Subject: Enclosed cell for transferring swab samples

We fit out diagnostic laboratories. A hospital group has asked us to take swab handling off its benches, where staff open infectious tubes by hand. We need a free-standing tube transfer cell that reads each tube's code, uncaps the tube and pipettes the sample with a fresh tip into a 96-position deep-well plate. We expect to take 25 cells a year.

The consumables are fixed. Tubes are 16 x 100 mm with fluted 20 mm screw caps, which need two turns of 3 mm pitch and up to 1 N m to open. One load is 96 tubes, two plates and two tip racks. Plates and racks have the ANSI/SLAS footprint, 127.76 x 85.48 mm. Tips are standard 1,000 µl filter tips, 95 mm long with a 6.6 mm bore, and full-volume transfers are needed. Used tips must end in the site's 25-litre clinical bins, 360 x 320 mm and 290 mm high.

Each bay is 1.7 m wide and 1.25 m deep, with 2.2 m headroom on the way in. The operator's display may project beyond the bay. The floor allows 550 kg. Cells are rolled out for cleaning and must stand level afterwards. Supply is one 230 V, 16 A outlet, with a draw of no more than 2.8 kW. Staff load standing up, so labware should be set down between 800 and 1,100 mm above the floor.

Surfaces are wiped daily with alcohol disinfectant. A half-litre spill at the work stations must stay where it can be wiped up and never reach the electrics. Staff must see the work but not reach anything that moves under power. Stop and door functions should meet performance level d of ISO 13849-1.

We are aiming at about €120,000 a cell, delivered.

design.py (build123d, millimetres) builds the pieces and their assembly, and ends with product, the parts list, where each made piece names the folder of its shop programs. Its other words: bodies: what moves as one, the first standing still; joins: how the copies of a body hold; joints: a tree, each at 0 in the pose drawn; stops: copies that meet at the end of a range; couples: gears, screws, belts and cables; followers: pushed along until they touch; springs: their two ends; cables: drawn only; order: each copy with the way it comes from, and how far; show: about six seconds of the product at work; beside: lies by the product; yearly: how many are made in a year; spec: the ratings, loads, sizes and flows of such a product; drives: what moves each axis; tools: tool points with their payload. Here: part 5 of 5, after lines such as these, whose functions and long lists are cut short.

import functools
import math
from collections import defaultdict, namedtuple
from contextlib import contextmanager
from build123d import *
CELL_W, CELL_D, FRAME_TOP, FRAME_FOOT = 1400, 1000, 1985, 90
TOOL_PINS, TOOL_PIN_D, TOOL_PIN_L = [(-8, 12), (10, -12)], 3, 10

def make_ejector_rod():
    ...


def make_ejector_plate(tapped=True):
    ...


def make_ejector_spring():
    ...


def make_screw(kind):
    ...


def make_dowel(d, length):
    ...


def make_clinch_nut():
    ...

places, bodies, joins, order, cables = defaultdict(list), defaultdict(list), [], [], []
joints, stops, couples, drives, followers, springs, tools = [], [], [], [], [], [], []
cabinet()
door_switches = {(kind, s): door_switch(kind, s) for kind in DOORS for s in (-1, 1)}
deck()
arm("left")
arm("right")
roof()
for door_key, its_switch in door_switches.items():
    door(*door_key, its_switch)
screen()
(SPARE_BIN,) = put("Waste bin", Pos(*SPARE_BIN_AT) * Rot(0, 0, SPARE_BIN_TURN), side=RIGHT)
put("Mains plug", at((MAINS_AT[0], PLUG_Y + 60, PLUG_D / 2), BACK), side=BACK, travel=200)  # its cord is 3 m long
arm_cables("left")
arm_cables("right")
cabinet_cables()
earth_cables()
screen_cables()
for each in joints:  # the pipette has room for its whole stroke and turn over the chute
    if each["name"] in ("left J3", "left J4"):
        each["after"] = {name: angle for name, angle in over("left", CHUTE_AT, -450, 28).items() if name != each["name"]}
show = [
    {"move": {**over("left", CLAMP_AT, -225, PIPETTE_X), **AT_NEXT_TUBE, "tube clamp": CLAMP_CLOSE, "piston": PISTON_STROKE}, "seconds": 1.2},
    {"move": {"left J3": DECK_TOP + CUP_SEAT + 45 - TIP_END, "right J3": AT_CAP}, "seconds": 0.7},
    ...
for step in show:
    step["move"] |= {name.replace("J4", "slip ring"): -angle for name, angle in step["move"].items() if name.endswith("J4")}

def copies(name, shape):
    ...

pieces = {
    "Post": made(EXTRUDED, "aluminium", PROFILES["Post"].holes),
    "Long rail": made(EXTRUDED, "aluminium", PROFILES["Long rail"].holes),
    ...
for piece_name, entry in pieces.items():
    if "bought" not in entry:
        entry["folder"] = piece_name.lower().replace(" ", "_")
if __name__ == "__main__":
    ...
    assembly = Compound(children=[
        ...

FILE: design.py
        *copies("Ejector rod", make_ejector_rod()),  # Ejector rod
        *copies("Ejector plate", make_ejector_plate()),  # Ejector plate
        *copies("Ejector spring", make_ejector_spring()),  # Ejector spring
        *copies("Base dowel", make_dowel(8, 50)),  # Base dowel
        *copies("Tool dowel", make_dowel(TOOL_PIN_D, TOOL_PIN_L)),  # Tool dowel
        *copies("Clinch nut", make_clinch_nut()),  # Clinch nut
        *copies("Countersunk screw M8x25", make_screw("ISO10642 M8x25")),  # Countersunk screw M8x25
        *copies("Countersunk screw M8x30", make_screw("ISO10642 M8x30")),  # Countersunk screw M8x30
        *copies("Cap screw M3x12", make_screw("ISO4762 M3x12")),  # Cap screw M3x12
        *copies("Cap screw M3x55", make_screw("ISO4762 M3x55")),  # Cap screw M3x55
        *copies("Cap screw M4x16", make_screw("ISO4762 M4x16")),  # Cap screw M4x16
        *copies("Cap screw M4x40", make_screw("ISO4762 M4x40")),  # Cap screw M4x40
        *copies("Cap screw M5x16", make_screw("ISO4762 M5x16")),  # Cap screw M5x16
        *copies("Cap screw M5x20", make_screw("ISO4762 M5x20")),  # Cap screw M5x20
        *copies("Cap screw M5x25", make_screw("ISO4762 M5x25")),  # Cap screw M5x25
        *copies("Cap screw M5x60", make_screw("ISO4762 M5x60")),  # Cap screw M5x60
        *copies("Cap screw M6x16", make_screw("ISO4762 M6x16")),  # Cap screw M6x16
        *copies("Cap screw M8x20", make_screw("ISO4762 M8x20")),  # Cap screw M8x20
        *copies("Cap screw M8x30", make_screw("ISO4762 M8x30")),  # Cap screw M8x30
        *copies("Cap screw M8x55", make_screw("ISO4762 M8x55")),  # Cap screw M8x55
        *copies("Cap screw M10x60", make_screw("ISO4762 M10x60")),  # Cap screw M10x60
        *copies("Button screw M3x6", make_screw("ISO7380 M3x6")),  # Button screw M3x6
        *copies("Button screw M4x8", make_screw("ISO7380 M4x8")),  # Button screw M4x8
        *copies("Button screw M4x10", make_screw("ISO7380 M4x10")),  # Button screw M4x10
        *copies("Button screw M6x12", make_screw("ISO7380 M6x12")),  # Button screw M6x12
        *copies("Button screw M6x14", make_screw("ISO7380 M6x14")),  # Button screw M6x14
        *copies("Button screw M8x16", make_screw("ISO7380 M8x16")),  # Button screw M8x16
    ])

product = {
    "name": "Sample tube transfer cell with two SCARA robot arms",
    "yearly": 25,
    "pieces": pieces,
    "bodies": dict(bodies),
    "joins": joins,
    "joints": joints,
    "stops": stops,
    "couples": couples,
    "followers": followers,
    "springs": springs,
    "drives": drives,
    "tools": tools,
    # Supply: 230 V 16 A from the plug through main switch, residual current breaker and filter. Two poles of contactors A and B, in series, feed the drives of the two arm controllers (1200 W each).
    # 24 V 10 A: the power supply feeds the fused terminal block, and this the safety controller, computer, Ethernet switch, fans, lamps and light panel,
    # and the logic of both arm controllers, so that encoders and brake release keep their supply with the doors open: 225 W in all.
    # Tools, 24 V 1 A each: from the terminal block through the third poles of both contactors and back to its tool terminals, each with a 1 A fuse; from there one cable an arm, with the computer's RS-485 pair,
    # to the tool junction, and through the slip ring to the driver in the gripper or the pipette's actuator. The pressure sensor is plugged into that driver.
    # Each arm controller comes with its robot and with both cables: the power cable (J1 4 x 1 mm2, the others 4 x 0.5 mm2 each) carries the drivers of J1 (4 A, 13 A peak), J2 (2.7 A, 8 A peak), J3 and J4 (1.4 A, 4 A peak);
    # the signal cable carries the four encoders, the brake output (24 V 0.6 A) and 24 V for the release button. Both end at the base's sockets; from there on the robot is wired by its maker.
    # Safety controller: inputs from the stop and reset buttons, the two guard locks, the two door switches, both contactors' mirror contacts and both controllers' standstill signals;
    # outputs to both contactors, both controllers' stop inputs, the locks' solenoids, the pilot lamp and the tube clamp's 24 V.
    # A stop brakes the arms under power for 0.4 s, then drops the contactors and the clamp, which leaves no drive powered. The locks free the upper doors only after that, once the arms stand still.
    # Each controller's safe zones keep links and tool inside the glazing and short of the stop buffers.
    # Ethernet switch: computer, safety controller and both arm controllers; code reader and touch panel get their 24 V from it too.
    # Earth: the cord's core goes to the terminal block; from there one wire of 2.5 mm2 each to the filter, the power supply, both arm controllers, the electrical panel, the frame, the floor, the bulkhead,
    # the back wall, the side, plinth and fan panels and both lower doors. The motors are earthed from their controllers through the power cables; deck, platform and roof are bolted to the frame.
    "cables": cables,
    "order": order,
    "show": show,
    "beside": [SPARE_BIN],
    "spec": {"size": [None, None, FRAME_TOP + 6], "grams": 400000, "volts": 230, "watts": 2800},
}
